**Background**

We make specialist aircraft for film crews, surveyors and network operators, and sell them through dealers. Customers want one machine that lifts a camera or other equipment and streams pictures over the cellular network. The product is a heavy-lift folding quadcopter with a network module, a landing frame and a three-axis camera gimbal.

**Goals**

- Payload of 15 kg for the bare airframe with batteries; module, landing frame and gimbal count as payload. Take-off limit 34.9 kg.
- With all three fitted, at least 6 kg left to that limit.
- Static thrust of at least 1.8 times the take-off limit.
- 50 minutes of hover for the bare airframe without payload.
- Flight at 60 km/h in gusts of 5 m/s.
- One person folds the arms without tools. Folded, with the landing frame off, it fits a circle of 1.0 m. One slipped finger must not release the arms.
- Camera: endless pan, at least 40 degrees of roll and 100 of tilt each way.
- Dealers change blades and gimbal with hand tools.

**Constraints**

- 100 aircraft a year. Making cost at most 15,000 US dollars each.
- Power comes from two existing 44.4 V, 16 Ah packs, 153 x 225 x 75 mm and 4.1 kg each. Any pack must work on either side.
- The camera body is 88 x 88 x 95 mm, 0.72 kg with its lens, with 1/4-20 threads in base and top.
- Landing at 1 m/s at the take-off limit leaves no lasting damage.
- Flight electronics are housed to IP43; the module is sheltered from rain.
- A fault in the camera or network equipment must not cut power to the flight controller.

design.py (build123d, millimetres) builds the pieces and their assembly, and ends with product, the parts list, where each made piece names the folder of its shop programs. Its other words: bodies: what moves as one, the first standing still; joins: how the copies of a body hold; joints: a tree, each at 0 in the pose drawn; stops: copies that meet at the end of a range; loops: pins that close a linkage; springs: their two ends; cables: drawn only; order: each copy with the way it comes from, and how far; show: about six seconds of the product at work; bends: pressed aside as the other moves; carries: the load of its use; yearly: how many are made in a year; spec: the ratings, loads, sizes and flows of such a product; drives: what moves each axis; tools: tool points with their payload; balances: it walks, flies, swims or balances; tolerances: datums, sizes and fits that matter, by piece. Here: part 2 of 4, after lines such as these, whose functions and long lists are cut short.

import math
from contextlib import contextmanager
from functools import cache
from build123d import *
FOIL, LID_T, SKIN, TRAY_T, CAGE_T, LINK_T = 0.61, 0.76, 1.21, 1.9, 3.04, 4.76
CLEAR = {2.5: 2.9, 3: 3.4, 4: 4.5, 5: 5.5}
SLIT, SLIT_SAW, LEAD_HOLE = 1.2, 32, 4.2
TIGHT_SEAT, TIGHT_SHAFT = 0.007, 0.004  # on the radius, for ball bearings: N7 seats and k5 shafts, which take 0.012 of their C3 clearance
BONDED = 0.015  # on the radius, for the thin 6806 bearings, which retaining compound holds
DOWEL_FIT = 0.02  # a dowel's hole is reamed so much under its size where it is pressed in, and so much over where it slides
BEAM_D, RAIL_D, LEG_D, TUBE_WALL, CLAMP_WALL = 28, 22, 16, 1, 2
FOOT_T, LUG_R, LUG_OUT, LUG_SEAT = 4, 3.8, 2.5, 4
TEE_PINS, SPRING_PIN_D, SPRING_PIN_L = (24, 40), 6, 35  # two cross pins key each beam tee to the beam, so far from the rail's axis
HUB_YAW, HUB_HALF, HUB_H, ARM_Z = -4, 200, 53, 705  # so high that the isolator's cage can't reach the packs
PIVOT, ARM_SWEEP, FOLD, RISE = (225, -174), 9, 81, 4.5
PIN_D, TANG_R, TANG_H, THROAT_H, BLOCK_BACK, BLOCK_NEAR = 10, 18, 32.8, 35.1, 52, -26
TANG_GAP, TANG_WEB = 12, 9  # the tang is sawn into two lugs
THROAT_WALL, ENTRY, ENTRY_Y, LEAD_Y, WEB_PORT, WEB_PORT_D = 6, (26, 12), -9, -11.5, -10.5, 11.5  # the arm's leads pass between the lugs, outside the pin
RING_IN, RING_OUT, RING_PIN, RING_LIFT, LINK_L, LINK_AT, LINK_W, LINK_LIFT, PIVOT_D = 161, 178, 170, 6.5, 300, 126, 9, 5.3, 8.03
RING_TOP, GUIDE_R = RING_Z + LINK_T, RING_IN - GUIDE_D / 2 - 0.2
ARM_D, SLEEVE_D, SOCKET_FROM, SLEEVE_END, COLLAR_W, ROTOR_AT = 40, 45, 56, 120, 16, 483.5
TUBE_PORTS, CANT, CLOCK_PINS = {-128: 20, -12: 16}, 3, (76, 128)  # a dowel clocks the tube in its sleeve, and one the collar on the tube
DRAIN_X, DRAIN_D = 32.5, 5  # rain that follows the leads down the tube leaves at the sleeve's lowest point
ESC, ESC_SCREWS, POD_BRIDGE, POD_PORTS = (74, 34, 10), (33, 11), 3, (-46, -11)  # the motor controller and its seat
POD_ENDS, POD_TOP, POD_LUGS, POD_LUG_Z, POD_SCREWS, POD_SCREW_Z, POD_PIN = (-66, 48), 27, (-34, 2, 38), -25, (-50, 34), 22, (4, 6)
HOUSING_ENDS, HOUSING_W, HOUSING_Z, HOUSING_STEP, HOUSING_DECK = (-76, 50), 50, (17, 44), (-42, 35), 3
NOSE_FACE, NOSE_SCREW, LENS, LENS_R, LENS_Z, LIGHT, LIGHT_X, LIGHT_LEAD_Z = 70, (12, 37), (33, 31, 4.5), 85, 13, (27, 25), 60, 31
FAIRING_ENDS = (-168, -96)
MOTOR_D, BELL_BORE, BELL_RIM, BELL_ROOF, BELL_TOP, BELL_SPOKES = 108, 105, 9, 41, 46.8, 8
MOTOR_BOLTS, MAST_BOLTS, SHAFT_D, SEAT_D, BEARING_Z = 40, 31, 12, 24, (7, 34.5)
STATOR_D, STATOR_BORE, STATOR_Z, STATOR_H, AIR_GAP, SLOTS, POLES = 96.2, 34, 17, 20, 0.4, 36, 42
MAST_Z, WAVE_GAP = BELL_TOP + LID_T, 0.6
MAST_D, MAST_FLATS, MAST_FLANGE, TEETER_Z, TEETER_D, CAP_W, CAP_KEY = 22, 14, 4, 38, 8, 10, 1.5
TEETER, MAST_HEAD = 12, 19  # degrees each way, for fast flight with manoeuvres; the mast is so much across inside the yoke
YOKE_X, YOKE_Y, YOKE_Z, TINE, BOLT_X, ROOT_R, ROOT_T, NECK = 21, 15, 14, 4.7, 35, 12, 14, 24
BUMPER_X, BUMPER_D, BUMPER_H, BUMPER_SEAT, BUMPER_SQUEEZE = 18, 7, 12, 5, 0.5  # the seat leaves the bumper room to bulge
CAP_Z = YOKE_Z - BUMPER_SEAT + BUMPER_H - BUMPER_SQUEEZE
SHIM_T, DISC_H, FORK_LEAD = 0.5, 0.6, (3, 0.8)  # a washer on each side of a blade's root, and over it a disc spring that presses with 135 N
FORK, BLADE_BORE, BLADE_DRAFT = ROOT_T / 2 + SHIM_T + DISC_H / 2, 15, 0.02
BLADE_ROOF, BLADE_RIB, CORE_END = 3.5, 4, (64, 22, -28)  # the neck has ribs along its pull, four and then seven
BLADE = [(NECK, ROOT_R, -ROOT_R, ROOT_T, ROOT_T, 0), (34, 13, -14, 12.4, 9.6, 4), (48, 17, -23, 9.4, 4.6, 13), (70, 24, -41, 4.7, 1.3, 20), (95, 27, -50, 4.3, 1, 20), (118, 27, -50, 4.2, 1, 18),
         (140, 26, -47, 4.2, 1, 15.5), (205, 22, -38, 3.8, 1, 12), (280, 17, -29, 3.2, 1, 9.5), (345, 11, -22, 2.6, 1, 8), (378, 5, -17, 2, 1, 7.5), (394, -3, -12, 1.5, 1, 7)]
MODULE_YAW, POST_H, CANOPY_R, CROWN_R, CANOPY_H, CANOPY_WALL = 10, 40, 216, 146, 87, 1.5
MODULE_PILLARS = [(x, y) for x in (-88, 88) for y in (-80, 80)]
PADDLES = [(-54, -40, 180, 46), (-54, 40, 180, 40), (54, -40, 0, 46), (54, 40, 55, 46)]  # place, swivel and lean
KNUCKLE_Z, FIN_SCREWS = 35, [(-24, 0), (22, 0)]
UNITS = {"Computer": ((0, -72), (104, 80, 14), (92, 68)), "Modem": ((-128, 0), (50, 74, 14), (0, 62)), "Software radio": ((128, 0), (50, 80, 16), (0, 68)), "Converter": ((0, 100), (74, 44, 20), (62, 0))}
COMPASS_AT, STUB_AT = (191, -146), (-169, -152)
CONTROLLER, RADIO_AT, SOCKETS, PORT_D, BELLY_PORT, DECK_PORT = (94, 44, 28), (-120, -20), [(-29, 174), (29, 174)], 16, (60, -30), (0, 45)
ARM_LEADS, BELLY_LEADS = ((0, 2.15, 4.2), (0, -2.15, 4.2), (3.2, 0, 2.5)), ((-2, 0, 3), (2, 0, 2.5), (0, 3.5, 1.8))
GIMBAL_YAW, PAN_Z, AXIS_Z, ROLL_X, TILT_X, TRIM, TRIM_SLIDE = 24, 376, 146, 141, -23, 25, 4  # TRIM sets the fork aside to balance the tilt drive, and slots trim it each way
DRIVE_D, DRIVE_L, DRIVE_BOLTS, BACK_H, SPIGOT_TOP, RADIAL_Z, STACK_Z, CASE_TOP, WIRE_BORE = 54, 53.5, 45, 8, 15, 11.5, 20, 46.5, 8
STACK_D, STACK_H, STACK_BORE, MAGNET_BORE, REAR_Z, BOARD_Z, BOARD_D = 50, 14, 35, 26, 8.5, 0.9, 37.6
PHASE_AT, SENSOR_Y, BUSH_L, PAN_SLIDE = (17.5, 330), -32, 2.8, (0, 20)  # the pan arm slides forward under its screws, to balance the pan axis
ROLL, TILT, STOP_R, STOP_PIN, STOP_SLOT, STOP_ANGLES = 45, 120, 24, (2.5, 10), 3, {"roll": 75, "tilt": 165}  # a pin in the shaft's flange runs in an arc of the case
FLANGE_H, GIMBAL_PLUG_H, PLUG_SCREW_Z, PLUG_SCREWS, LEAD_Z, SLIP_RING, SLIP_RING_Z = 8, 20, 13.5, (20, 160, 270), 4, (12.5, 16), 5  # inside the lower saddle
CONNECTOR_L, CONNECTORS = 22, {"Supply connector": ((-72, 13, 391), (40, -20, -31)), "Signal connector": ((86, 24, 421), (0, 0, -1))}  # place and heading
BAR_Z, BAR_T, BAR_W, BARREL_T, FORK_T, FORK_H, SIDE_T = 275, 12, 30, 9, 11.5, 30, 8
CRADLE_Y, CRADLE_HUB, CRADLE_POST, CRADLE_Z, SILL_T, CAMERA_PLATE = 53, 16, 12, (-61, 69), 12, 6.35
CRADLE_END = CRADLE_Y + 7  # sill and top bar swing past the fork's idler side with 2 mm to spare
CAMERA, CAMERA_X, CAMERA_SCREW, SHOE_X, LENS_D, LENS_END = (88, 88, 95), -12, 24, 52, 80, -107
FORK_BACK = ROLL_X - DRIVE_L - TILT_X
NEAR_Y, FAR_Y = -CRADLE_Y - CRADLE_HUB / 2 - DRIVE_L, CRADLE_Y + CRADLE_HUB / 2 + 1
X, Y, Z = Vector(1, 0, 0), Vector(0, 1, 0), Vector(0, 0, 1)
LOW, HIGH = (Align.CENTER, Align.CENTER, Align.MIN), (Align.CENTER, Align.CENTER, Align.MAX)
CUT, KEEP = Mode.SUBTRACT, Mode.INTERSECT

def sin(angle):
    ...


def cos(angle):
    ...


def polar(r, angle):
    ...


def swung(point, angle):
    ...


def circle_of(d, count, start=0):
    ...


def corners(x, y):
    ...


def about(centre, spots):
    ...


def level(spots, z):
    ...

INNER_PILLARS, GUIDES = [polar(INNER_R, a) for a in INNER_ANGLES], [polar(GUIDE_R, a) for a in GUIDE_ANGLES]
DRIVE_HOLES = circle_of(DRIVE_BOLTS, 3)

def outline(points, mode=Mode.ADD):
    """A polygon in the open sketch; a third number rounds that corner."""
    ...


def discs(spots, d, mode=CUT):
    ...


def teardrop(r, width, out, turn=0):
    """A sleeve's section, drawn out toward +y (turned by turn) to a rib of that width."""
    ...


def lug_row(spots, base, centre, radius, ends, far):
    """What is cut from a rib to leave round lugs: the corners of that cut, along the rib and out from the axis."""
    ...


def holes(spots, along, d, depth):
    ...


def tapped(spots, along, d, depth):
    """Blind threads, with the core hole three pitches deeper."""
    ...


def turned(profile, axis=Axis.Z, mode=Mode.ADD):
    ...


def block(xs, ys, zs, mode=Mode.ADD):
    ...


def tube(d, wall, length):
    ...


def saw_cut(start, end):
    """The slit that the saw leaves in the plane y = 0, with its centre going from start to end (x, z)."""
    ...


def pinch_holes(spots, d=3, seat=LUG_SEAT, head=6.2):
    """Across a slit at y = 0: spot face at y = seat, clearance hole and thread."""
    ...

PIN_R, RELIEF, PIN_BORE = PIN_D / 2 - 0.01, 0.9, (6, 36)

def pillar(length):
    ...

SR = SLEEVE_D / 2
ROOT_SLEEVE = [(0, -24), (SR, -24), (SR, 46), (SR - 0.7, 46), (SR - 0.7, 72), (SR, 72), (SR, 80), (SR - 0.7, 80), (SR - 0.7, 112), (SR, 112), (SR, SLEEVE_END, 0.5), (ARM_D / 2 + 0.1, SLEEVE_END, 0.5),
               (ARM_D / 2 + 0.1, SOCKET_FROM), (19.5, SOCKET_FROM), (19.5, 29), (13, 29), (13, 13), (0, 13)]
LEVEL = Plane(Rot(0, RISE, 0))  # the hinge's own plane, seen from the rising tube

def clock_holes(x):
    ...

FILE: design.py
@cache
def make_root_sleeve():
    with BuildPart() as piece:
        turned(ROOT_SLEEVE, Axis.X)
        with BuildSketch(LEVEL):
            open_flat = [swung(p, -ARM_SWEEP) for p in ((-TANG_R, -14), (-TANG_R, 0))]
            outline([(-40, -40), (24, -40), (24, -TANG_R, 5), (-10, -TANG_R), open_flat[0], (-TANG_R / cos(ARM_SWEEP) + TANG_R * math.tan(math.radians(ARM_SWEEP)), TANG_R, TANG_R + 1),
                     (24, TANG_R, 5), (24, 40), (-40, 40)])
        extrude(amount=30, both=True, mode=CUT)
        for side in (-1, 1):
            with BuildSketch(LEVEL.offset(side * TANG_H / 2)):
                with Locations((-6, 0)):
                    Rectangle(60, 60)
            extrude(amount=side * 20, mode=CUT)
        with BuildSketch(LEVEL), Locations((TANG_WEB - 30, 0)):
            Rectangle(60, 60)
        extrude(amount=TANG_GAP / 2, both=True, mode=CUT)
        holes([LEVEL.z_dir * -30], LEVEL.z_dir, 12, 60)
        holes([LEVEL.from_local_coords((0, WEB_PORT, 0))], LEVEL.x_dir, WEB_PORT_D, 32)
        holes([(DRAIN_X, 0, 0)], -Z, DRAIN_D, SLEEVE_D)
        clock_holes(CLOCK_PINS[0])
    return piece.part


COLLAR_PIN = Plane(Rot(0, RISE, 0) * Pos(LINK_AT, 0, RING_TOP - ARM_Z))


@cache
def make_link_collar():
    with BuildPart() as piece:
        with BuildSketch(Plane.YZ.offset(SLEEVE_END)):
            teardrop(SR, 11, 31)
            Circle(ARM_D / 2 + 0.1, mode=CUT)
        extrude(amount=COLLAR_W)
        split(bisect_by=COLLAR_PIN, keep=Keep.BOTTOM)
        holes([COLLAR_PIN.origin], -COLLAR_PIN.z_dir, 4, 14)
        clock_holes(CLOCK_PINS[1])
    return piece.part


ARM_TUBE_L = ROTOR_AT + POD_ENDS[1] - 1 - SOCKET_FROM


@cache
def make_arm_tube():
    """Origin under the rotor."""
    with BuildPart() as piece:
        with BuildSketch(Plane.YZ.offset(SOCKET_FROM - ROTOR_AT)):
            Circle(ARM_D / 2)
            Circle(ARM_D / 2 - TUBE_WALL, mode=CUT)
        extrude(amount=ARM_TUBE_L)
        for x, d in TUBE_PORTS.items():
            holes([(x, 0, 0)], Z, d, 30)
        holes([(POD_PIN[0], -30, POD_PIN[1])], Y, CLEAR[3], 60)
        holes([(x - ROTOR_AT, -30, 0) for x in CLOCK_PINS], Y, 3 + DOWEL_FIT, 60)
    return piece.part


POD_SLIT = ((POD_ENDS[0] - 8, -ARM_D / 2 - 15), (POD_ENDS[1] + 8, -ARM_D / 2 - 15))
POD_TAPS = [LEVEL.from_local_coords((x, 0, POD_SCREW_Z)) for x in POD_SCREWS]


@cache
def make_pod():
    """Clamps the tube; its top is level again, and is the motor controller's heat sink, with air passing under it."""
    with BuildPart() as piece:
        with BuildSketch(Plane.YZ.offset(POD_ENDS[0])):
            teardrop(SR, 12, 4.5 - POD_LUG_Z, 180)
            with Locations((0, 17)):
                Rectangle(SLEEVE_D, 34)
            Circle(ARM_D / 2, mode=CUT)
        extrude(amount=POD_ENDS[1] - POD_ENDS[0])
        split(bisect_by=LEVEL.offset(POD_TOP), keep=Keep.BOTTOM)
        with BuildSketch(Plane.XZ):
            outline([(p[0], -p[1], *[3.3 if r == 2.5 else r - 0.9 for r in p[2:]]) for p in lug_row(POD_LUGS, SR, -POD_LUG_Z, 4.5, (-80, 60), 40)])
            under = [tuple(LEVEL.from_local_coords((x, 0, POD_TOP - POD_BRIDGE)))[::2] for x in (-30, 28)]
            outline([(*under[0], 3.3), (under[0][0], 9, 3.3), (under[1][0], 9, 3.3), (*under[1], 3.3)])
            outline([(-80, 40), (-80, 13), (-56, 13, 7), (-56, 40)])
        extrude(amount=30, both=True, mode=CUT)
        pinch_holes([(x, POD_LUG_Z) for x in POD_LUGS], seat=6)
        holes([LEVEL.from_local_coords(spot) for spot in level(corners(*ESC_SCREWS), POD_TOP)], -LEVEL.z_dir, 3, 18)
        holes([LEVEL.from_local_coords((x, 0, POD_TOP)) for x in POD_PORTS], -LEVEL.z_dir, 14, 18)
        for side in (-1, 1):
            tapped([spot + side * SR * Y for spot in POD_TAPS], -side * Y, 3, 7)
        holes([(POD_PIN[0], -30, POD_PIN[1])], Y, 3, 60)  # two screws keep it on the tube, and leave half a degree each way to set its cant
        saw_cut(*POD_SLIT)
    return piece.part


@cache
def make_controller_housing():
    """Straddles the pod, covers the motor controller and carries the motor."""
    (back, front), (low, high), (step, roof), half = HOUSING_ENDS, HOUSING_Z, HOUSING_STEP, HOUSING_W / 2
    with BuildPart() as piece:
        with BuildSketch():
            outline([(back, -half, 4), (front, -half), (front, half), (back, half, 4)])
        extrude(amount=high)
        block((-90, 60), (-30, 30), (0, low), CUT)
        block((-90, step), (-30, 30), (roof, 50), CUT)
        block((-90, 60), (-SR - 0.1, SR + 0.1), (0, POD_TOP), CUT)
        with BuildSketch():
            outline([(-90, -20), (step + 20, -20), (step + 20, 20), (-90, 20)])
        extrude(amount=roof - 2, mode=CUT)
        with BuildSketch():
            outline([(step + 2, -21, 5), (front - 8, -21, 5), (front - 8, 21, 5), (step + 2, 21, 5)])
        extrude(amount=high - HOUSING_DECK, mode=CUT)
        holes(level(circle_of(MOTOR_BOLTS, 4, 45), high), -Z, CLEAR[4], HOUSING_DECK)
        holes([(x, -30, POD_SCREW_Z) for x in POD_SCREWS], Y, CLEAR[3], 60)
        holes([(front, y * NOSE_SCREW[0], NOSE_SCREW[1]) for y in (-1, 1)], -X, 3, 8)
        holes([(front, 0, LIGHT_LEAD_Z)], -X, LEAD_HOLE, 8)
    return piece.part


@cache
def make_nose():
    back = HOUSING_ENDS[1]
    with BuildPart() as piece:
        with BuildSketch(Plane.XZ):
            outline([(back, 46), (63, 46, 6), (NOSE_FACE, 34, 6), (NOSE_FACE, -6, 6), (60, -17, 10), (back, -19)])
        extrude(amount=30, both=True)
        with BuildSketch(Plane.YZ.offset(back)):
            outline([(-HOUSING_W / 2, 46, 7), (-HOUSING_W / 2, 18, 20), (-21, -19, 17), (21, -19, 17), (HOUSING_W / 2, 18, 20), (HOUSING_W / 2, 46, 7)])
        extrude(amount=30, mode=KEEP)
        for x, w, h, r in ((NOSE_FACE - 2, LENS[0] + 0.6, LENS[1] + 0.6, 6), (LIGHT_X, LIGHT[0] + 1, LIGHT[1] + 1, 1), (back, 18, 16, 3)):
            with BuildSketch(Plane.YZ.offset(x)):
                with Locations((0, LENS_Z)):
                    RectangleRounded(w, h, r)
            extrude(amount=30, mode=CUT)
        block((back, back + 8), (-3, 3), (LENS_Z, 35), CUT)
        for side in (-1, 1):  # hollow beside and under the light
            block((back, back + 14), (side * 16, side * 22), (6, 31), CUT)
            block((back, back + 8), (side * 1, side * 14), (-12, 2), CUT)
        spots = [(back, y * NOSE_SCREW[0], NOSE_SCREW[1]) for y in (-1, 1)]
        holes(spots, X, CLEAR[3], 30)
        holes([Vector(spot) + 10 * X for spot in spots], X, 6.5, 30)
    return piece.part


@cache
def make_lens():
    with BuildPart() as piece:
        with BuildSketch():
            RectangleRounded(*LENS[:2], 6)
        extrude(amount=LENS[2] + 1, taper=1)
        with Locations(Pos(0, 0, LENS[2] - LENS_R) * Rot(0, 90, 0)):
            Sphere(LENS_R, mode=KEEP)
    return piece.part


@cache
def make_light_board():
    with BuildPart() as piece:
        Box(*LIGHT, 1.6, align=LOW)
    return piece.part


@cache
def make_fairing():
    """A sleeve with a hood over the place where the leads leave the tube."""
    back, front = FAIRING_ENDS
    with BuildPart() as piece:
        for x, w, top in ((back, 14, 21.5), (back + 10, 22, 28.5), (front, 30, 31.5)):
            with BuildSketch(Plane.YZ.offset(x)):
                outline([(-w / 2, 10), (w / 2, 10), (w / 2, top, 3), (-w / 2, top, 3)])
        loft(ruled=True)
        turned([(0, back), (ARM_D / 2 + 1.8, back), (ARM_D / 2 + 1.8, front), (0, front)], Axis.X)
        for x, w, top in ((back + 2, 12, 18.5), (back + 13, 19, 26.8), (front, 26.5, 29.8)):
            with BuildSketch(Plane.YZ.offset(x)):
                outline([(-w / 2, 10), (w / 2, 10), (w / 2, top, 1.5), (-w / 2, top, 1.5)])
        loft(ruled=True, mode=CUT)
        holes([(back, 0, 0)], X, ARM_D + 0.3, front - back)
        block(FAIRING_ENDS, (-0.5, 0.5), (-30, 0), CUT)  # slit underneath, so that it springs to the tube's size
    return piece.part


# ---------------------------------------------------------------- rotor motor and propeller

BASE_TOP = BEARING_Z[1] + 6

SEAT_R, SLIDING_R = SEAT_D / 2 - TIGHT_SEAT, SEAT_D / 2 + 0.01  # the lower bearing takes the thrust; the upper one slides, on a wave washer, close under the bell
MOTOR_BASE = [(SEAT_R, 0, 0.5), (26, 0, 0.5), (26, 13, 0.5), (20, 13), (20, STATOR_Z), (STATOR_BORE / 2 - 0.03, STATOR_Z), (STATOR_BORE / 2 - 0.03, BASE_TOP, 0.5), (SLIDING_R, BASE_TOP, 0.3),
              (SLIDING_R, BEARING_Z[1] - WAVE_GAP), (10.5, BEARING_Z[1] - WAVE_GAP), (10.5, BEARING_Z[0] + 6), (SEAT_R, BEARING_Z[0] + 6)]
BELL = [(BELL_BORE / 2, BELL_RIM, 0.3), (MOTOR_D / 2, BELL_RIM, 0.5), (MOTOR_D / 2, BELL_TOP), (7.5, BELL_TOP, 0.3), (7.5, BELL_ROOF), (BELL_BORE / 2 - 1.5, BELL_ROOF), (BELL_BORE / 2 - 1.5, STATOR_Z + STATOR_H + 1),
        (BELL_BORE / 2, STATOR_Z + STATOR_H + 1)]
SHAFT_END, JOURNAL_R, BELL_SEAT_R, SHAFT_BORE = BEARING_Z[0] + 0.2, SHAFT_D / 2 + TIGHT_SHAFT, 7.52, (6, 25)
MOTOR_SHAFT = [(0, SHAFT_END), (JOURNAL_R, SHAFT_END, 0.5), (JOURNAL_R, BASE_TOP - RELIEF), (5.8, BASE_TOP - RELIEF), (5.8, BASE_TOP), (BELL_SEAT_R, BASE_TOP, 0.3), (BELL_SEAT_R, BELL_TOP - RELIEF),
               (7.3, BELL_TOP - RELIEF), (7.3, BELL_TOP), (10, BELL_TOP), (10, MAST_Z), (SHAFT_D / 2 - 0.02, MAST_Z), (SHAFT_D / 2 - 0.02, MAST_Z + 4, 0.5), (0, MAST_Z + 4)]
BEARING_SPACER = [(6.05, BEARING_Z[0] + 6, 0.2), (7.5, BEARING_Z[0] + 6, 0.2), (7.5, BEARING_Z[1], 0.2), (6.05, BEARING_Z[1], 0.2)]


@cache
def make_motor_base():
    with BuildPart() as piece:
        turned(MOTOR_BASE)
        block((-30, 30), (-7, 7), (0, 5), CUT)  # air ways between the four feet
        block((-7, 7), (-30, 30), (0, 5), CUT)
        with BuildSketch(), PolarLocations(30, 4):
            SlotOverall(30, 14)
        extrude(amount=13.5, mode=CUT)
        tapped(level(circle_of(MOTOR_BOLTS, 4, 45), 0), Z, 4, 8.5)
    return piece.part


@cache
def make_bell():
    """Its spokes pump air out under the lid."""
    half = 180 / BELL_SPOKES

    def between_spokes(inner, outer, radius):
        for k in range(BELL_SPOKES):
            side = [(r, r * math.tan(math.radians(half)) - 2.5 / cos(half), radius) for r in (inner, outer)]
            outline([(*swung(p[:2], 2 * half * k), p[2]) for p in side + [(x, -y, r) for x, y, r in reversed(side)]])

    with BuildPart() as piece:
        turned(BELL)
        with BuildSketch(Plane.XY.offset(BELL_TOP)):
            between_spokes(22, 64, 3.3)
        extrude(amount=-2.8, mode=CUT)
        with BuildSketch(Plane.XY.offset(BELL_TOP)):
            between_spokes(22, 46, 3.3)
        extrude(amount=BELL_ROOF - BELL_TOP, mode=CUT)
        holes(level(circle_of(MAST_BOLTS, 4, 45), BELL_ROOF), Z, 3, 10)
    return piece.part


@cache
def make_bell_lid():
    with BuildPart() as piece:
        with BuildSketch():
            Circle(MOTOR_D / 2)
            Circle(10.15, mode=CUT)
            discs(circle_of(MAST_BOLTS, 4, 45), CLEAR[3])
        extrude(amount=LID_T)
    return piece.part


@cache
def make_motor_shaft():
    with BuildPart() as piece:
        turned(MOTOR_SHAFT)
        tapped([(0, 0, SHAFT_END)], Z, 5, 11)
        holes([(0, 0, SHAFT_BORE[1])], Z, SHAFT_BORE[0], MAST_Z)
    return piece.part


@cache
def make_bearing_spacer():
    """The shaft's end screw clamps both inner rings through it, and not through the balls."""
    with BuildPart() as piece:
        turned(BEARING_SPACER)
    return piece.part


CAP_SEAT = TEETER_Z + CAP_Z
MAST_TOP, HEAD_Z = CAP_SEAT + CAP_KEY, TEETER_Z - YOKE_Z - 3
MAST = [(SHAFT_D / 2, 0, 0.5), (19.5, 0), (19.5, MAST_FLANGE, 0.5), (MAST_D / 2, MAST_FLANGE), (MAST_D / 2, HEAD_Z - (MAST_D - MAST_HEAD) / 2), (MAST_HEAD / 2, HEAD_Z),
        (MAST_HEAD / 2, MAST_TOP, 0.5), (0, MAST_TOP), (0, 18), (SHAFT_D / 2, 18)]


@cache
def make_mast():
    with BuildPart() as piece:
        turned(MAST)
        for side in (-1, 1):
            block((-20, 20), (side * MAST_FLATS / 2, side * 20), (HEAD_Z, MAST_TOP), CUT)
        holes([(0, -20, TEETER_Z)], Y, TEETER_D, 40)
        holes(level(circle_of(MAST_BOLTS, 4, 45), 0), Z, CLEAR[3], MAST_FLANGE)
        block((-20, 20), (-CAP_W / 2 - 0.05, CAP_W / 2 + 0.05), (CAP_SEAT, MAST_TOP), CUT)  # keys the cap over the bumpers
        holes([(0, 0, MAST_TOP)], -Z, 4, MAST_TOP - TEETER_Z)  # for the pin's set screw, and over it the wing screw
    return piece.part


TEETER_R, WAIST_R = TEETER_D / 2 - 0.015, 3.6  # the pin slides in by hand; a set screw bears in its waist
TEETER_PIN = [(0, -YOKE_Y - 1.7), (7.5, -YOKE_Y - 1.7, 0.5), (7.5, -YOKE_Y - 0.2), (TEETER_R, -YOKE_Y - 0.2), (TEETER_R, -2.5), (WAIST_R, -2.5), (WAIST_R, 2.5), (TEETER_R, 2.5), (TEETER_R, YOKE_Y + 0.2, 0.6), (0, YOKE_Y + 0.2)]


@cache
def make_teeter_pin():
    with BuildPart() as piece:
        turned(TEETER_PIN)
        tapped([(0, 0, YOKE_Y + 0.2)], -Z, 5, 10.2)
    return piece.part


@cache
def make_yoke():
    """Rocks on the teeter pin until its window meets the mast."""
    tip, window = BOLT_X + ROOT_R + 1, (MAST_HEAD / 2 + YOKE_Z * sin(TEETER)) / cos(TEETER)
    with BuildPart() as piece:
        with BuildSketch():
            half = [(YOKE_X, -YOKE_Y), (tip, -ROOT_R, 10), (tip, ROOT_R, 10), (YOKE_X, YOKE_Y)]
            outline(half + [(-p[0], -p[1], *p[2:]) for p in half])
            RectangleRounded(2 * window, MAST_FLATS + 2.1, 4, mode=CUT)
            discs(corners(BOLT_X, 0), 6.1)
        extrude(amount=YOKE_Z, both=True)
        for side in (-1, 1):
            block((side * YOKE_X, side * 60), (-20, 20), (-FORK, FORK), CUT)
            for up in (-1, 1):
                block((side * (YOKE_X + 2), side * 60), (-20, 20), (up * (FORK + TINE), up * 20), CUT)
            with BuildSketch(Plane.XZ):  # leads the blade's spring in
                outline([(side * (tip - FORK_LEAD[0]), -FORK), (side * tip, -FORK - FORK_LEAD[1]), (side * tip, FORK + FORK_LEAD[1]), (side * (tip - FORK_LEAD[0]), FORK)])
            extrude(amount=YOKE_Y, both=True, mode=CUT)
        holes([(0, -20, 0)], Y, 10, 40)
        holes(level(corners(BUMPER_X, 0), YOKE_Z), -Z, 8.4, BUMPER_SEAT)
    return piece.part


@cache
def make_bumper():
    with BuildPart() as piece:
        Cylinder(BUMPER_D / 2, BUMPER_H, align=LOW)
    return piece.part


@cache
def make_bumper_cap():
    with BuildPart() as piece:
        with BuildSketch(Plane.XZ):
            half = [(22, 0), (22, 2.5, 1), (8, 5, 4)]
            outline(half + [(-p[0], *p[1:]) for p in reversed(half)])
        extrude(amount=CAP_W / 2, both=True)
        holes([(0, 0, 0)], Z, CLEAR[4], 5)
    return piece.part


def blade_point(u, side, x, lead, trail, thick, edge, twist):
    """A point so far along the chord, on the back (side 1), the camber line (0) or the face (-1)."""
    chord, lean = lead - trail, BLADE_DRAFT * edge / 2 * abs(side)
    y, camber, swell = lead - lean - u * (chord - 2 * lean), 0.04 * chord * min(twist / 7, 1), 2.6 * math.sqrt(u) * (1 - u)
    return Vector(x, y, y * math.tan(math.radians(twist)) + camber * (4 * u * (1 - u) - 0.8) + side * (edge + (thick - edge) * swell) / 2)


def blade_section(*row):
    """A cambered section; its blunt edges are drafted from the parting line."""
    shares, edges = [0, 0.06, 0.18, 0.36, 0.58, 0.8, 1], []
    for side in (1, -1):
        run = shares[::side]
        skin = [blade_point(u, side, *row) for u in run]
        edges += [Edge.make_line(blade_point(run[0], 0, *row), skin[0]), Edge.make_spline(skin, parameters=[abs(u - run[0]) for u in run]), Edge.make_line(skin[-1], blade_point(run[-1], 0, *row))]
    return Wire(edges)


@cache
def blade_skin():
    """Origin on the bolt, for a rotor that turns anticlockwise from above."""
    with BuildPart() as piece:
        with BuildSketch():
            Circle(ROOT_R)
            with Locations((NECK / 2, 0)):
                Rectangle(NECK, 2 * ROOT_R)
            with Locations((NECK + 1, 0)):
                Rectangle(2, 2 * ROOT_R)
        extrude(amount=ROOT_T / 2, both=True, taper=math.degrees(math.atan(BLADE_DRAFT)))
        split(bisect_by=Plane.YZ.offset(NECK), keep=Keep.BOTTOM)
        add(Solid.make_loft([blade_section(*row) for row in BLADE]))
    return piece.part


@cache
def blade_slots():
    """Three slots fan out from behind the bush, fork, and run out where the blade is thin; the eye itself is solid."""
    stations = [(0, ROOT_R, -ROOT_R), *[row[:3] for row in BLADE[:3]], CORE_END]
    with BuildPart() as cores:
        with BuildSketch(Plane.XY.offset(-ROOT_T)):
            for k in range(3):
                edges = [(x, trail + BLADE_RIB + k * (lead - trail - BLADE_RIB) / 3, (lead - trail - 4 * BLADE_RIB) / 3) for x, lead, trail in stations]
                outline([(x, y) for x, y, _ in edges] + [(x, y + width) for x, y, width in reversed(edges)])
                (x0, y0), (x1, y1) = [(x, y + width / 2) for x, y, width in edges[-2:]]
                half = BLADE_RIB / 2
                outline([(x0 - 8, y0 - (y1 - y0) * 8 / (x1 - x0), 0.5), (x0, y0 - half), (x1, y1 - half), (x1, y1 + half), (x0, y0 + half)], CUT)
            Circle(BLADE_BORE / 2 + 1.6, mode=CUT)
            Rectangle(12, 2 * ROOT_R, mode=CUT)
        extrude(amount=ROOT_T + 8, taper=0.5)
        add(blade_skin().moved(Pos(0, 0, -BLADE_ROOF)), mode=KEEP)
    return cores.part


@cache
def make_right_blade():
    """At full speed it pulls with 2.6 kN: 21 MPa across the eye, 48 at its bore, and 35 to 45 in the neck with the thrust's bending."""
    with BuildPart() as piece:
        add(blade_skin())
        add(blade_slots(), mode=CUT)
        holes([(0, 0, -ROOT_T)], Z, BLADE_BORE + 0.1, 2 * ROOT_T)
    return piece.part


BLADE_BUSH = [(3.015, -ROOT_T / 2), (BLADE_BORE / 2, -ROOT_T / 2, 0.3), (BLADE_BORE / 2, ROOT_T / 2), (4, ROOT_T / 2), (4, ROOT_T / 2 + 0.9), (3.015, ROOT_T / 2 + 0.9)]


@cache
def make_blade_bush():
    """Bonded in the root, it spreads the bolt's load; its collar keeps the disc spring on the bore"""
    with BuildPart() as piece:
        turned(BLADE_BUSH)
    return piece.part


@cache
def make_left_blade():
    with BuildPart() as piece:
        add(make_right_blade())
        mirror(about=Plane.XZ, mode=Mode.REPLACE)
    return piece.part


# ---------------------------------------------------------------- network module


def octagon(r):
    return circle_of(2 * r, 8)


def frustum(inset=0.0, past=0.0):
    """The canopy's solid shape, less a wall of inset, run on past its foot."""
    slope = (CANOPY_R - CROWN_R) / CANOPY_H
    side = inset * math.hypot(1, slope * cos(22.5)) / cos(22.5)
    return Solid.make_loft([Wire.make_polygon(level(octagon(CANOPY_R - slope * z - side), z)) for z in (-past, CANOPY_H - inset)], ruled=True)


CROWN_HOLES = {CLEAR[4]: MODULE_PILLARS + FIN_SCREWS, 6.5: [p[:2] for p in PADDLES], 12: [(0, 0)]}  # antenna ports, 1/4-36


@cache
def make_canopy():
    with BuildPart() as piece:
        add(frustum())
        add(frustum(CANOPY_WALL, 1), mode=CUT)
        split(bisect_by=Plane.XY.offset(0.3))  # it seats on the pillars, with its rim just off the base
        for d, spots in CROWN_HOLES.items():
            holes(level(spots, CANOPY_H), -Z, d, 5)
    return piece.part


@cache
def make_ground_plane():
    with BuildPart() as piece:
        with BuildSketch():
            outline([(*p, 3) for p in octagon(CROWN_R)])
            for d, spots in CROWN_HOLES.items():
                discs(spots, d)
        extrude(amount=FOIL)
    return piece.part


def unit_screws(name):
    at, _, pitch = UNITS[name]
    return about(at, corners(pitch[0] / 2, pitch[1] / 2))


MODULE_POSTS, MODULE_PORT = [swung(p, -MODULE_YAW) for p in INNER_PILLARS], swung(DECK_PORT, -MODULE_YAW)


@cache
def make_module_base():
    with BuildPart() as piece:
        with BuildSketch():
            outline([(*p, 3) for p in octagon(CANOPY_R + 1)])
            for at, width in ((COMPASS_AT, 36), (STUB_AT, 22)):
                with Locations(Rot(0, 0, math.degrees(math.atan2(at[1], at[0]))) * Pos(math.hypot(*at) - 25, 0)):
                    SlotCenterToCenter(50, width)
            discs(MODULE_POSTS + MODULE_PILLARS, CLEAR[4])
            discs([s for name in UNITS for s in unit_screws(name)] + about(COMPASS_AT, [(-9, 0), (9, 0)]), CLEAR[3])
            discs([STUB_AT, COMPASS_AT], 6.5)
            discs([MODULE_PORT], PORT_D)
            RectangleRounded(120, 44, 12, mode=CUT)
            for at, size, _ in UNITS.values():  # each unit covers a window
                with Locations(at):
                    RectangleRounded(size[0] - 24, size[1] - 24, 6, mode=CUT)
            for k in range(8):  # cooling air comes and goes underneath, out of the rain
                with Locations(Rot(0, 0, 22.5 + 45 * k) * Pos(170, 0)), GridLocations(0, 15, 1, 7):
                    SlotOverall(44, 11, mode=CUT)
        extrude(amount=SKIN)
    return piece.part


@cache
def make_module_pillar():
    return pillar(CANOPY_H - CANOPY_WALL)


# ---------------------------------------------------------------- gimbal drive: z runs from its back to its output

DR, REAR_R, FRONT_R = DRIVE_D / 2, 7.5 + TIGHT_SHAFT, 15 - BONDED
DRIVE_BACK = [(BOARD_D / 2 + 0.2, 0), (DR, 0, 0.5), (DR, BACK_H), (STACK_D / 2, BACK_H), (STACK_D / 2, SPIGOT_TOP, 0.5), (10.5, SPIGOT_TOP), (10.5, REAR_Z + 5), (SEAT_R, REAR_Z + 5), (SEAT_R, REAR_Z, 0.3), (17.5, REAR_Z),
              (17.5, BOARD_Z + 1.6), (BOARD_D / 2 + 0.2, BOARD_Z + 1.6)]
DRIVE_CASE = [(STACK_D / 2 + 0.03, BACK_H, 0.3), (DR, BACK_H, 0.3), (DR, CASE_TOP, 0.5), (21 + BONDED, CASE_TOP, 0.3), (21 + BONDED, CASE_TOP - 7), (19.5, CASE_TOP - 7), (19.5, CASE_TOP - 8), (24, CASE_TOP - 8), (24, STACK_Z + STACK_H),
              (STACK_D / 2 + 0.03, STACK_Z + STACK_H)]
DRIVE_SHAFT = [(WIRE_BORE / 2, 3.5), (5.98, 3.5, 0.3), (5.98, 6.5), (REAR_R, 6.5, 0.3), (REAR_R, REAR_Z - 1.1), (7.15, REAR_Z - 1.1), (7.15, REAR_Z), (REAR_R, REAR_Z), (REAR_R, REAR_Z + 5), (8.7, REAR_Z + 5), (8.7, STACK_Z - 2),
               (MAGNET_BORE / 2 - 0.02, STACK_Z - 2, 0.5), (MAGNET_BORE / 2 - 0.02, STACK_Z + STACK_H + 2), (FRONT_R, STACK_Z + STACK_H + 2, 0.5), (FRONT_R, CASE_TOP), (16.5, CASE_TOP), (16.5, CASE_TOP + 1), (DR, CASE_TOP + 1, 1),
               (DR, DRIVE_L, 0.3), (10.5, DRIVE_L, 0.5), (10.5, STACK_Z + 2), (WIRE_BORE / 2, STACK_Z + 2)]
RADIAL_SCREWS, STOP_Z = circle_of(DRIVE_D, 3, 60), DRIVE_L - STOP_PIN[1]


@cache
def make_drive_back():
    with BuildPart() as piece:
        turned(DRIVE_BACK)
        tapped(level(DRIVE_HOLES, 0), Z, 3, 8)
        for spot in circle_of(STACK_D, 3, 60):
            tapped([(*spot, RADIAL_Z)], -Vector(spot), 3, 5.5)
        holes([polar(*PHASE_AT)], Z, 5, SPIGOT_TOP)  # for the phase leads
    return piece.part


@cache
def make_drive_case():
    """Its face has two arcs for the stop pin: the short one ends the roll, the long one the tilt."""
    slack = math.degrees((STOP_SLOT - STOP_PIN[0]) / 2 / STOP_R)
    with BuildPart() as piece:
        turned(DRIVE_CASE)
        for spot in RADIAL_SCREWS:
            holes([(*spot, RADIAL_Z)], -Vector(spot), 3.2, 4)
        with BuildSketch(Plane.XY.offset(CASE_TOP)):
            for middle, half in ((STOP_ANGLES["roll"], ROLL - slack), (STOP_ANGLES["roll"] + 180, TILT - slack)):
                SlotArc(Edge.make_three_point_arc(*[polar(STOP_R, middle + k * half) for k in (-1, 0, 1)]), STOP_SLOT)
        extrude(amount=STOP_Z - 0.5 - CASE_TOP, mode=CUT)
    return piece.part


@cache
def make_drive_shaft():
    with BuildPart() as piece:
        turned(DRIVE_SHAFT)
        holes(level(DRIVE_HOLES, DRIVE_L), -Z, 3, 6)
        holes([(*polar(STOP_R, angle), DRIVE_L) for angle in STOP_ANGLES.values()], -Z, STOP_PIN[0] - DOWEL_FIT, 6)
    return piece.part


# solder pads of the leads; a drive board has them flat on its back, away from the magnet, and the aircraft's supply lands on the pan drive's outer pair
DRIVE_PADS = {net: polar(7.5, angle) for net, angle in {"+12V": 65, "GND": 90, "BUS": 115}.items()}
SUPPLY_PADS = {"+12V": polar(11, 81), "GND": polar(11, 99)}
GIMBAL_PADS = {net: polar(14.5, 206 + 17 * k) for k, net in enumerate(("+12V", "GND", "PAN", "ROLL", "TILT", "SDA", "SCL", "CAN_L", "CAN_H"))}
FEED_PADS = {"+12V": polar(9, 245), "GND": polar(9, 273)}
SENSOR_PADS = {"+3V3": polar(9, 301), "GND": polar(9, 329)}


@cache
def make_drive_board():
    return tube(BOARD_D, BOARD_D / 2 - 4, 1.6)


DRUM_H, DRUM_HOLE = PAN_Z - DRIVE_L - BAR_Z - BAR_T, 3.8
PAN_DRUM = [(BOARD_D / 2 + 0.2, DRUM_H), (BOARD_D / 2 + 0.2, 14), (17.5, 14), (17.5, 0), (DR, 0, 0.3), (DR, DRUM_H, 0.3)]


@cache
def make_pan_drum():
    """Houses the gimbal's controller."""
    with BuildPart() as piece:
        turned(PAN_DRUM)
        holes(level(DRIVE_HOLES, 0), Z, DRUM_HOLE, DRUM_H)
        with BuildSketch():  # hollow between its screws
            for middle in (60, 180, 300):
                SlotArc(Edge.make_three_point_arc(*[polar(18.5, middle + k * 30) for k in (-1, 0, 1)]), 13)
        extrude(amount=DRUM_H, mode=CUT)
    return piece.part


@cache
def make_gimbal_board():
    return tube(BOARD_D, BOARD_D / 2 - 4, 1.6)


ROLL_HOLES, GROOVE_Y = [(y, AXIS_Z + z) for y, z in circle_of(DRIVE_BOLTS, 3, 90)], 10


@cache
def make_pan_arm():
    """Origin on the floor under the pan axis."""
    top, over = BAR_Z + BAR_T, AXIS_Z + DR + 0.5
    with BuildPart() as piece:
        with BuildSketch(Plane.XZ):
            outline([(-46, BAR_Z, 2), (72, BAR_Z, 8), (112, 207, 12), (112, over + 4), (ROLL_X, over + 4, 4), (ROLL_X, AXIS_Z), (ROLL_X + BARREL_T, AXIS_Z), (ROLL_X + BARREL_T, over + 8, 10), (135, over + 14, 8),
                     (129, 208, 20), (82, top, 8), (-46, top, 2)])
        extrude(amount=BAR_W / 2, both=True)
        for plane, ends, thick in ((Plane.XY.offset(BAR_Z), (-32, 32), BAR_T), (Plane((ROLL_X, 0, AXIS_Z), x_dir=Z, z_dir=X), (0, 30), BARREL_T)):
            with BuildSketch(plane) as boss:
                Circle(DR)
                with Locations((sum(ends) / 2, 0)):
                    Rectangle(ends[1] - ends[0], BAR_W)
                fillet(boss.vertices().filter_by(lambda v: abs(v.X) < DR and abs(abs(v.Y) - BAR_W / 2) < 0.01), 7)
            extrude(amount=thick)
        with BuildSketch(Plane.XZ.offset(-BAR_W / 2)):  # milled hollow from the far side; the leads lie in it
            outline([(48, BAR_Z + 2.5, 3.3), (74, BAR_Z + 2.5, 10), (115, 208, 14), (115, over + 10, 3.3), (130, over + 10, 3.3), (126, 207, 14), (80.5, top - 2.5, 5), (48, top - 2.5, 3.3)])
        extrude(amount=BAR_W - 3, mode=CUT)
        for width, depth in ((CLEAR[3], BAR_T), (6.2, 3.5)):
            with BuildSketch(Plane.XY.offset(BAR_Z)), Locations(*about((sum(PAN_SLIDE) / 2, 0), DRIVE_HOLES)):
                SlotCenterToCenter(PAN_SLIDE[1] - PAN_SLIDE[0], width)
            extrude(amount=depth, mode=CUT)
        with BuildSketch(Plane.XY.offset(top)):
            with Locations((28, GROOVE_Y)):
                SlotCenterToCenter(56, 7)
            Circle(12)
        extrude(amount=-8, mode=CUT)
        with BuildSketch(Plane.XZ.offset(-DR)):
            with Locations((ROLL_X, AXIS_Z)):
                SlotOverall(2 * (BARREL_T - 1.5), 10.4)  # the leads' way to the roll drive
        extrude(amount=DR + BAR_W / 2 - 3, mode=CUT)
        holes([(ROLL_X, *spot) for spot in ROLL_HOLES], X, CLEAR[3], BARREL_T)
        holes([(ROLL_X + BARREL_T, *spot) for spot in ROLL_HOLES], -X, 6.2, 3.5)
    return piece.part


FORK_SCREWS = [(FORK_BACK - FORK_T / 2, z) for z in (-9, 9)]
BEAM_HOLES, KNOB_AT = about((-TRIM, 0), circle_of(DRIVE_BOLTS, 3, 90)), (FORK_BACK - FORK_T / 2, -TRIM, 0.5 - DR)


@cache
def make_fork_beam():
    """Origin on the tilt axis, in the middle of the cradle, as for the rest of the fork."""
    with BuildPart() as piece:
        with BuildSketch(Plane.YZ.offset(FORK_BACK)) as face:
            discs([(-TRIM, 0)], DRIVE_D, Mode.ADD)
            with Locations(((NEAR_Y + FAR_Y) / 2, 0)):
                Rectangle(FAR_Y - NEAR_Y, FORK_H)
            fillet(face.vertices().filter_by(lambda v: abs(v.X + TRIM) < DR and abs(abs(v.Y) - FORK_H / 2) < 0.01), 7)
            discs([(-TRIM, 0)], 16)
            with Locations((-TRIM, KNOB_AT[2] - 1)):
                Rectangle(20, 2, mode=CUT)
            with Locations(*BEAM_HOLES):
                SlotCenterToCenter(2 * TRIM_SLIDE, CLEAR[3], mode=CUT)
        extrude(amount=-FORK_T)
        with BuildSketch(Plane.YZ.offset(FORK_BACK - FORK_T)):
            for a, b in ((NEAR_Y + 13, -TRIM - DR - 2), (DR + 2 - TRIM, FAR_Y - 13)):
                with Locations(((a + b) / 2, 0)):
                    RectangleRounded(b - a, FORK_H - 6, 5)
        extrude(amount=FORK_T - 2, mode=CUT)
        with BuildSketch(Plane.YZ.offset(FORK_BACK - FORK_T)), Locations(*BEAM_HOLES):
            SlotCenterToCenter(2 * TRIM_SLIDE, 6.2)
        extrude(amount=4.5, mode=CUT)
        for y, way in ((NEAR_Y, Y), (FAR_Y, -Y)):
            tapped([(x, y, z) for x, z in FORK_SCREWS], way, 3, 9)
        tapped([KNOB_AT], Z, 4, 13.5)  # its thumb screw takes trim weights, and locks no slide
    return piece.part


TILT_HOLES, IDLER_SEAT = circle_of(DRIVE_BOLTS, 3, 90), 16 - 2 * TIGHT_SEAT


def fork_side(y, way, nose):
    """One side of the fork, from y outward, hollow on the inside."""
    inner = Plane.XZ.offset(-y)
    with BuildPart() as piece:
        with BuildSketch(inner) as face:
            Circle(nose)
            outline([(0, -FORK_H / 2), (FORK_BACK, -FORK_H / 2, 2), (FORK_BACK, FORK_H / 2, 2), (0, FORK_H / 2)])
            if nose > FORK_H / 2:
                fillet(face.vertices().filter_by(lambda v: 0 < v.X < nose), 7)
            discs(FORK_SCREWS, CLEAR[3])
        extrude(amount=-way * SIDE_T)
        with BuildSketch(inner):
            outline([(nose + 2, -12, 5), (FORK_BACK - FORK_T - 1, -12, 5), (FORK_BACK - FORK_T - 1, 12, 5), (nose + 2, 12, 5)])
            if way < 0:
                with Locations((20, 0)):
                    SlotCenterToCenter(40, 10)  # the leads' way to the drive
        extrude(amount=-way * (SIDE_T - 2), mode=CUT)
        holes([(x, y + way * SIDE_T, z) for x, z in FORK_SCREWS + TILT_HOLES * (way < 0)], -way * Y, 6.2, 3)
        if way < 0:
            holes([(x, y, z) for x, z in TILT_HOLES], -Y, CLEAR[3], SIDE_T)
            holes([(0, y - SIDE_T, 0)], Y, 34, 0.8)
        else:
            holes([(0, y, 0)], Y, IDLER_SEAT, 5)  # seat of the 688 bearing
            holes([(0, y, 0)], Y, 13, SIDE_T)
    return piece.part


@cache
def make_motor_side():
    return fork_side(NEAR_Y, -1, DR)


@cache
def make_idler_side():
    return fork_side(FAR_Y, 1, FORK_H / 2)


HUB_HOLES, HUB_GROOVE = circle_of(DRIVE_BOLTS, 3), 38
DRIVE_HUB = [(0, 0), (DR, 0, 0.3), (DR, CRADLE_HUB, 1), (0, CRADLE_HUB)]
IDLER_HUB = [(0, 0), (14, 0, 1), (14, CRADLE_HUB, 1), (5.2, CRADLE_HUB), (5.2, CRADLE_HUB + 1), (4 + TIGHT_SHAFT, CRADLE_HUB + 1), (4 + TIGHT_SHAFT, CRADLE_HUB + 6, 0.3), (0, CRADLE_HUB + 6)]


def cradle_hub(profile, driven):
    """A post slides through it for balance, along y, and a set screw locks it."""
    with BuildPart() as piece:
        turned(profile)
        holes([(0, -40, CRADLE_HUB / 2)], Y, CRADLE_POST + 0.1, 80)
        holes([(-profile[1][0], 0, CRADLE_HUB / 2)], X, 4, profile[1][0] - 4)
        if driven:
            holes(level(HUB_HOLES, 0), Z, CLEAR[3], CRADLE_HUB)
            holes(level(HUB_HOLES, CRADLE_HUB), -Z, 6.2, 9)
            with BuildSketch(Rot(0, 0, -HUB_GROOVE)):
                with Locations((18, 0)):
                    SlotCenterToCenter(20, 6.6)
            extrude(amount=7, mode=CUT)  # the camera's lead comes out here
    return piece.part


@cache
def make_drive_hub():
    return cradle_hub(DRIVE_HUB, True)


@cache
def make_idler_hub():
    return cradle_hub(IDLER_HUB, False)


CRADLE_L = CRADLE_Z[1] - CRADLE_Z[0]
CRADLE_POST_PROFILE = [(0, 0), (CRADLE_POST / 2, 0, 0.5), (CRADLE_POST / 2, CRADLE_L, 0.5), (0, CRADLE_L)]


@cache
def make_cradle_post():
    with BuildPart() as piece:
        turned(CRADLE_POST_PROFILE)
        tapped([(0, 0, 0)], Z, 4, 10)
        tapped([(0, 0, CRADLE_L)], -Z, 4, 10)
    return piece.part


PLATE_FIXINGS = [(0, -11), (0, 11)]


@cache
def make_cradle_sill():
    with BuildPart() as piece:
        with BuildSketch():
            RectangleRounded(26, 2 * CRADLE_END, 7)
            discs(corners(0, CRADLE_Y) + PLATE_FIXINGS, CLEAR[4])
        extrude(amount=-SILL_T)
        holes(level(corners(0, CRADLE_Y) + PLATE_FIXINGS, -SILL_T), Z, 8.2, 5)
        with BuildSketch(Plane.XY.offset(-SILL_T)):
            with Locations(*corners(0, SENSOR_Y)):
                RectangleRounded(20, 26, 5)
        extrude(amount=SILL_T - 3, mode=CUT)
    return piece.part


@cache
def make_cradle_top():
    """The top bar, with the stay that reaches back to the camera's shoe."""
    with BuildPart() as piece:
        with BuildSketch():
            end = CRADLE_END
            outline([(-7, -end, 6), (7, -end, 6), (7, -8, 7), (SHOE_X + 11, -8, 4), (SHOE_X + 11, 8, 4), (7, 8, 7), (7, end, 6), (-7, end, 6)])
            discs(corners(0, CRADLE_Y), CLEAR[4])
            with Locations((SHOE_X - 4, 0)):
                SlotCenterToCenter(12, 6.8, mode=CUT)
        extrude(amount=LINK_T)
    return piece.part


SHOE_H = CRADLE_L - CAMERA_PLATE - CAMERA[2]
SHOE_POST = [(3.4, 0), (11, 0, 0.5), (11, 4), (9, 6), (9, SHOE_H, 0.5), (3.4, SHOE_H)]


@cache
def make_shoe_post():
    with BuildPart() as piece:
        turned(SHOE_POST)
    return piece.part


@cache
def make_camera_plate():
    """The camera slides along its slot for balance."""
    with BuildPart() as piece:
        with BuildSketch():
            with Locations((26, 0)):
                RectangleRounded(100, 38, 4)
            with Locations((CAMERA_SCREW + 14, 0)):
                SlotCenterToCenter(36, 6.8, mode=CUT)  # 1/4-20 UNC camera screw, 4.7 into the camera as ISO 1222 has it
            discs(PLATE_FIXINGS, 4)
        extrude(amount=CAMERA_PLATE)
    return piece.part

# ---------------------------------------------------------------- standard parts and bought units

# head diameter, head height, key
CAP = {3: (5.5, 3, 2.5), 4: (7, 4, 3), 5: (8.5, 5, 4), 6.35: (9.5, 6.35, 4.76)}
BUTTON = {3: (5.7, 1.65, 2), 4: (7.6, 2.2, 2.5), 5: (9.5, 2.75, 3)}


def key_socket(z, key, depth):
    with BuildSketch(Plane.XY.offset(z)) as hexagon:
        RegularPolygon(key / 2, 6, major_radius=False)
    extrude(hexagon.sketch, amount=-depth, mode=CUT)


@cache
def make_cap_screw(d, length):
    head, high, key = CAP[d]
    with BuildPart() as piece:
        turned([(0, -length), (d / 2, -length, 0.12 * d), (d / 2, 0), (head / 2, 0), (head / 2, high, 0.08 * d), (0, high)])
        key_socket(high, key, 0.55 * high)
    return piece.part


@cache
def make_button_screw(d, length):
    head, high, key = BUTTON[d]
    with BuildPart() as piece:
        turned([(0, -length), (d / 2, -length, 0.12 * d), (d / 2, 0), (head / 2, 0), (head / 2, 0.2 * high), (0.4 * head, 0.65 * high), (0.25 * head, high), (0, high)])
        key_socket(high, key, 0.6 * high)
    return piece.part


@cache
def make_tapping_screw():
    with BuildPart() as piece:
        turned([(0, -13), (0.3, -13), (1.45, -10.7), (1.45, 0), (2.75, 0), (2.75, 1.4), (1.8, 2.4), (0, 2.4)])
        block((-1.5, 1.5), (-0.35, 0.35), (1.1, 3), CUT)
        block((-0.35, 0.35), (-1.5, 1.5), (1.1, 3), CUT)
    return piece.part


@cache
def make_set_screw(length):
    with BuildPart() as piece:
        turned([(0, -length), (2, -length, 0.6), (2, 0, 0.3), (0, 0)])
        key_socket(0, 2, 2.5)
    return piece.part


@cache
def make_shoulder_screw(length):
    """ISO 7379, 6 on M5."""
    with BuildPart() as piece:
        turned([(0, -9.5), (2.5, -9.5, 0.4), (2.5, -2.4), (1.93, -2.4), (1.93, 0), (2.995, 0), (2.995, length), (5, length), (5, length + 4.5, 0.4), (0, length + 4.5)])
        key_socket(length + 4.5, 3, 2.4)
    return piece.part


@cache
def make_disc_spring():
    """Unloaded, with its bore's edge on z = 0: the fork presses it down to DISC_H."""
    with BuildPart() as piece:
        turned([(4.1, 0), (8, 0.5), (8, 0.9), (4.1, 0.4)])
    return piece.part


@cache
def make_flanged_screw():
    with BuildPart() as piece:
        turned([(0, -16), (2, -16, 0.5), (2, 0), (4.7, 0), (4.7, 0.8), (3.6, 0.8), (2, 2.2), (0, 2.2)])
        key_socket(2.2, 2.5, 1.3)
    return piece.part


@cache
def make_dowel(d, length):
    with BuildPart() as piece:
        turned([(0, 0), (d / 2, 0, 0.3), (d / 2, length, 0.3), (0, length)])
    return piece.part


@cache
def make_spring_pin():
    """ISO 8752, as it sits in its hole, with the slot toward +x."""
    r, half, wall, taper, slot = SPRING_PIN_D / 2, SPRING_PIN_L / 2, 1.2, 1.3, 0.7
    with BuildPart() as piece:
        turned([(r - wall, -half), (r - wall / 2, -half), (r, taper - half), (r, half - taper), (r - wall / 2, half), (r - wall, half)])
        block((0, 2 * r), (-slot / 2, slot / 2), (-half, half), CUT)
    return piece.part


@cache
def make_slip_ring_case():
    with BuildPart() as piece:
        Cylinder(SLIP_RING[0] / 2, SLIP_RING[1], align=LOW)
        Cylinder(2.55, 8, align=LOW, mode=CUT)
    return piece.part


STEM_END = -SLIP_RING_Z - 8


@cache
def make_slip_ring_rotor():
    with BuildPart() as piece:
        turned([(0, STEM_END), (2.5, STEM_END, 0.5), (2.5, 7.9), (0, 7.9)])
    return piece.part


@cache
def make_split_entry():
    """Closes round an arm's leads, and is pushed into the hinge block's throat."""
    with BuildPart() as piece:
        with BuildSketch():
            RectangleRounded(ENTRY[0] + 0.4, ENTRY[1] + 0.4, 5.4)
            discs([(LEAD_Y - ENTRY_Y + y, 1.1 * z) for y, z, _ in ARM_LEADS[:2]], ARM_LEADS[0][2])
            discs([(LEAD_Y - ENTRY_Y + ARM_LEADS[2][0], 0)], ARM_LEADS[2][2])
        extrude(amount=0.5 - THROAT_WALL)
    return piece.part


@cache
def make_inline_unit(size):
    """A body that hangs in its leads, along z: a fuse holder, or a plug and socket as one piece"""
    with BuildPart() as piece:
        with BuildSketch():
            RectangleRounded(*size[:2], 2)
        extrude(amount=size[2] / 2, both=True)
    return piece.part


@cache
def make_thumb_screw():
    with BuildPart() as piece:
        turned([(0, -12), (2, -12, 0.4), (2, 0), (4, 0), (4, 6), (8, 6, 0.4), (8, 9.5, 0.4), (0, 9.5)])
        holes(level(circle_of(16.4, 24), 6), Z, 1, 3.5)  # knurl
    return piece.part


@cache
def make_wing_screw():
    with BuildPart() as piece:
        with BuildSketch(Plane.XZ):
            half = [(4, 1), (16, 8, 1.2), (14, 11.5, 1.2), (3, 5)]
            outline(half + [(-p[0], *p[1:]) for p in reversed(half)])
        extrude(amount=1.25, both=True)
        turned([(0, -12), (2, -12, 0.4), (2, 0), (4.5, 0), (3.5, 5.5, 0.5), (0, 5.5)])
    return piece.part


@cache
def make_clamping_lever():
    with BuildPart() as piece:
        for x, z, w, h in ((0, 24, 8.6, 7), (14, 26, 7.6, 6), (30, 30, 8, 5), (45, 35, 9, 5)):
            with BuildSketch(Plane.YZ.offset(x)):
                with Locations((0, z)):
                    Ellipse(w / 2, h / 2)
        loft()
        turned([(0, -16), (2.5, -16, 0.5), (2.5, 0), (5, 0), (5, 6), (7, 6), (6.2, 29, 1), (0, 29)])
    return piece.part


@cache
def make_lock_nut(d, flats, high, top):
    with BuildPart() as piece:
        with BuildSketch():
            RegularPolygon(flats / 2, 6, major_radius=False)
        extrude(amount=high)
        Cylinder(0.46 * flats, top, align=LOW)
        Cylinder(d / 2, top, align=LOW, mode=CUT)
    return piece.part


@cache
def make_ring(bore, outside, high):
    """Washers, spacers, ring magnets and the rings of a bearing."""
    return tube(outside, (outside - bore) / 2, high)


@cache
def make_bush(bore, outside, length, flange):
    with BuildPart() as piece:
        turned([(bore / 2 + 0.02, 1 - length), (outside / 2, 1 - length, 0.4), (outside / 2, 0), (flange / 2, 0), (flange / 2, 1), (bore / 2 + 0.02, 1)])
    return piece.part


@cache
def make_circlip():
    with BuildPart() as piece:
        with BuildSketch():
            with Locations((0.5, 0)):
                Circle(8.9)
            discs([(-9, -2.4), (-9, 2.4)], 3.6, Mode.ADD)
            Circle(7.15, mode=CUT)
            discs([(-9.2, -2.4), (-9.2, 2.4)], 1.7)
            with Locations((-9, 0)):
                Rectangle(6, 1.2, mode=CUT)
        extrude(amount=1)
    return piece.part


@cache
def make_standoff(d, flats, length, stud=0):
    with BuildPart() as piece:
        with BuildSketch():
            RegularPolygon(flats / 2, 6, major_radius=False)
        extrude(amount=length)
        holes([(0, 0, length)], -Z, d, 10 if stud else length)
        if stud:
            Cylinder(d / 2, stud, align=HIGH)
    return piece.part


@cache
def make_grommet(panel, leads=()):
    """Pushed in by its smaller lip; open, or with a skin that is pierced for each lead (x, y, d) and closes round it."""
    with BuildPart() as piece:
        turned([(6, 2, 0.4), (10.5, 2, 0.7), (10.5, 0), (PORT_D / 2, 0), (PORT_D / 2, -panel), (9.4, -panel), (9.4, -panel - 2, 0.7), (6, -panel - 2, 0.4)])
        if leads:
            Cylinder(6.2, 0.8, align=LOW)
        for x, y, d in leads:
            holes([(x, y, 0)], Z, d, 0.8)
    return piece.part


@cache
def make_edge_trim(d):
    """Lines a port in the arm tube; origin on the tube's axis."""
    inside = ARM_D / 2 - TUBE_WALL - 0.5
    with BuildPart() as piece:
        add(tube(d - 0.04, 0.6, ARM_D))
        turned([(inside, -d), (ARM_D / 2, -d), (ARM_D / 2, d), (inside, d)], Axis.X, KEEP)
    return piece.part


@cache
def make_connector():
    """Plug and socket of a lead as one piece"""
    with BuildPart() as piece:
        for z, size in ((-1, (5, 4.6)), (-0.55, (10.2, 5.2)), (0.55, (10.2, 5.2)), (1, (5, 4.6))):
            with BuildSketch(Plane.XY.offset(z * CONNECTOR_L / 2)):
                RectangleRounded(*size, 2)
        loft(ruled=True)
    return piece.part


@cache
def make_foot():
    with BuildPart() as piece:
        bore = LEG_D / 2 - TUBE_WALL
        ribs = [spot for z in (2, 5, 8) for spot in ((bore, z), (bore + 0.3, z), (bore, z + 2))]
        turned([(0, -FOOT_T), (LEG_D / 2, -FOOT_T), (LEG_D / 2, 0), (bore, 0), *ribs, (bore, 12, 1), (4.5, 12), (4.5, 0), (0, 0)])
    return piece.part


def barrel_z(bore):
    return max(3.4, bore / 2 + 0.8)


@cache
def make_terminal(bore):
    with BuildPart() as piece:
        with BuildSketch():
            Circle(4.75)
            with Locations((4.5, 0)):
                Rectangle(9, 4.8)
            Circle(2.65, mode=CUT)
        extrude(amount=1)
        with BuildSketch(Plane.YZ.offset(7.5)):
            with Locations((0, barrel_z(bore))):
                Circle(bore / 2 + 0.8)
                Circle(bore / 2, mode=CUT)
        extrude(amount=9)
    return piece.part


@cache
def make_rotor_stator():
    with BuildPart() as piece:
        with BuildSketch():
            Circle(STATOR_D / 2)
            Circle(STATOR_BORE / 2, mode=CUT)
            with PolarLocations(STATOR_D / 2, SLOTS):
                Rectangle(5, 1.6, mode=CUT)
            discs(circle_of(55, 8), 15)
        extrude(amount=STATOR_H)
    return piece.part


def windings(inner, outer, stack, tall, slots):
    with BuildPart() as piece:
        turned([(inner, -tall, 1), (outer, -tall, 1), (outer, 0), (inner, 0)])
        turned([(inner, stack), (outer, stack), (outer, stack + tall, 1), (inner, stack + tall, 1)])
        with Locations((0, 0, -tall), (0, 0, stack + tall)), PolarLocations((inner + outer) / 2, slots):
            Box(outer - inner + 2, 0.9, 1.4 * tall, mode=CUT)
    return piece.part


@cache
def make_rotor_windings():
    return windings(36, 45.5, STATOR_H, 3, SLOTS // 2)


@cache
def make_rotor_magnets():
    with BuildPart() as piece:
        with BuildSketch():
            Circle(BELL_BORE / 2 - 0.03)
            Circle(STATOR_D / 2 + AIR_GAP, mode=CUT)
            with PolarLocations(STATOR_D / 2 + AIR_GAP, POLES):
                Rectangle(4.4, 1, mode=CUT)
        extrude(amount=STATOR_H + 2)
    return piece.part


@cache
def make_drive_stator():
    with BuildPart() as piece:
        with BuildSketch():
            Circle(STACK_D / 2)
            Circle(STACK_BORE / 2, mode=CUT)
            with PolarLocations(STACK_BORE / 2, 18):
                Rectangle(2.4, 1.2, mode=CUT)
        extrude(amount=STACK_H)
    return piece.part


@cache
def make_drive_windings():
    return windings(STACK_BORE / 2 + 1.3, STACK_D / 2 - 1.6, STACK_H, 4, 18)


@cache
def make_drive_magnets():
    with BuildPart() as piece:
        with BuildSketch():
            Circle(STACK_BORE / 2 - 0.6)
            Circle(MAGNET_BORE / 2, mode=CUT)
            with PolarLocations(STACK_BORE / 2 - 0.6, 20):
                Rectangle(4.2, 0.5, mode=CUT)
        extrude(amount=STACK_H + 4)
    return piece.part


def case(size, radius=3, screws=()):
    """A unit in a rounded case, with M3 threads underneath."""
    with BuildPart() as piece:
        with BuildSketch():
            RectangleRounded(*size[:2], radius)
        extrude(amount=size[2])
        chamfer(piece.edges().group_by(Axis.Z)[-1], min(1, radius / 3))
        if screws:
            holes(level(screws, 0), Z, 3, 7)
    return piece.part


def unit_case(name):
    _, size, pitch = UNITS[name]
    return case(size, 3, corners(pitch[0] / 2, pitch[1] / 2))


@cache
def make_computer():
    high = UNITS["Computer"][1][2]
    with BuildPart() as piece:
        add(unit_case("Computer"))
        with Locations((0, 0, high)), GridLocations(0, 5, 1, 11):
            Box(62, 1.5, 14, align=LOW)  # heat sink
        block((-20, 20), (-20, 20), (high + 14, high + 24))  # fan
        holes([(0, 0, high + 24)], -Z, 37, 8)
        with Locations((0, 0, high + 16)):
            Cylinder(10, 7, align=LOW)
    return piece.part


@cache
def make_modem():
    return unit_case("Modem")


@cache
def make_software_radio():
    return unit_case("Software radio")


@cache
def make_converter():
    return unit_case("Converter")


PAD_T, RADIO = 4, (54, 32, 12)


@cache
def make_motor_controller():
    with BuildPart() as piece:
        add(case(ESC, 2))
        holes(level(corners(*ESC_SCREWS), 0), Z, CLEAR[3], ESC[2])
    return piece.part


@cache
def make_flight_controller():
    with BuildPart() as piece:
        add(case((*CONTROLLER[:2], 14)))
        block((-19, 19), (-19, 19), (14, CONTROLLER[2]))
    return piece.part


@cache
def make_damping_pad():
    return case((*CONTROLLER[:2], PAD_T), 1)


@cache
def make_backup_radio():
    return case(RADIO)


@cache
def make_motion_sensor():
    return case((14, 20, 5), 2)


@cache
def make_receiver():
    with BuildPart() as piece:
        with BuildSketch():
            RectangleRounded(34, 22, 4)
        extrude(amount=22)
        with BuildSketch(Plane.XY.offset(22)):
            RectangleRounded(64, 38, 12)
        extrude(amount=42)
        fillet(piece.edges().group_by(Axis.Z)[-1], 5)
        with BuildSketch(Plane.YZ.offset(-18)), Locations((0, 43)):  # seam of its end cap
            Rectangle(40, 44)
            RectangleRounded(36.4, 40.4, 4, mode=CUT)
        extrude(amount=1, mode=CUT)
        holes(level(corners(12, 0), 0), Z, 3, 7)
    return piece.part


@cache
def make_compass():
    with BuildPart() as piece:
        turned([(0, 0), (17.5, 0), (17.5, 29, 1.5), (0, 29)])
        holes(level(corners(9, 0), 0), Z, 3, 7)
    return piece.part
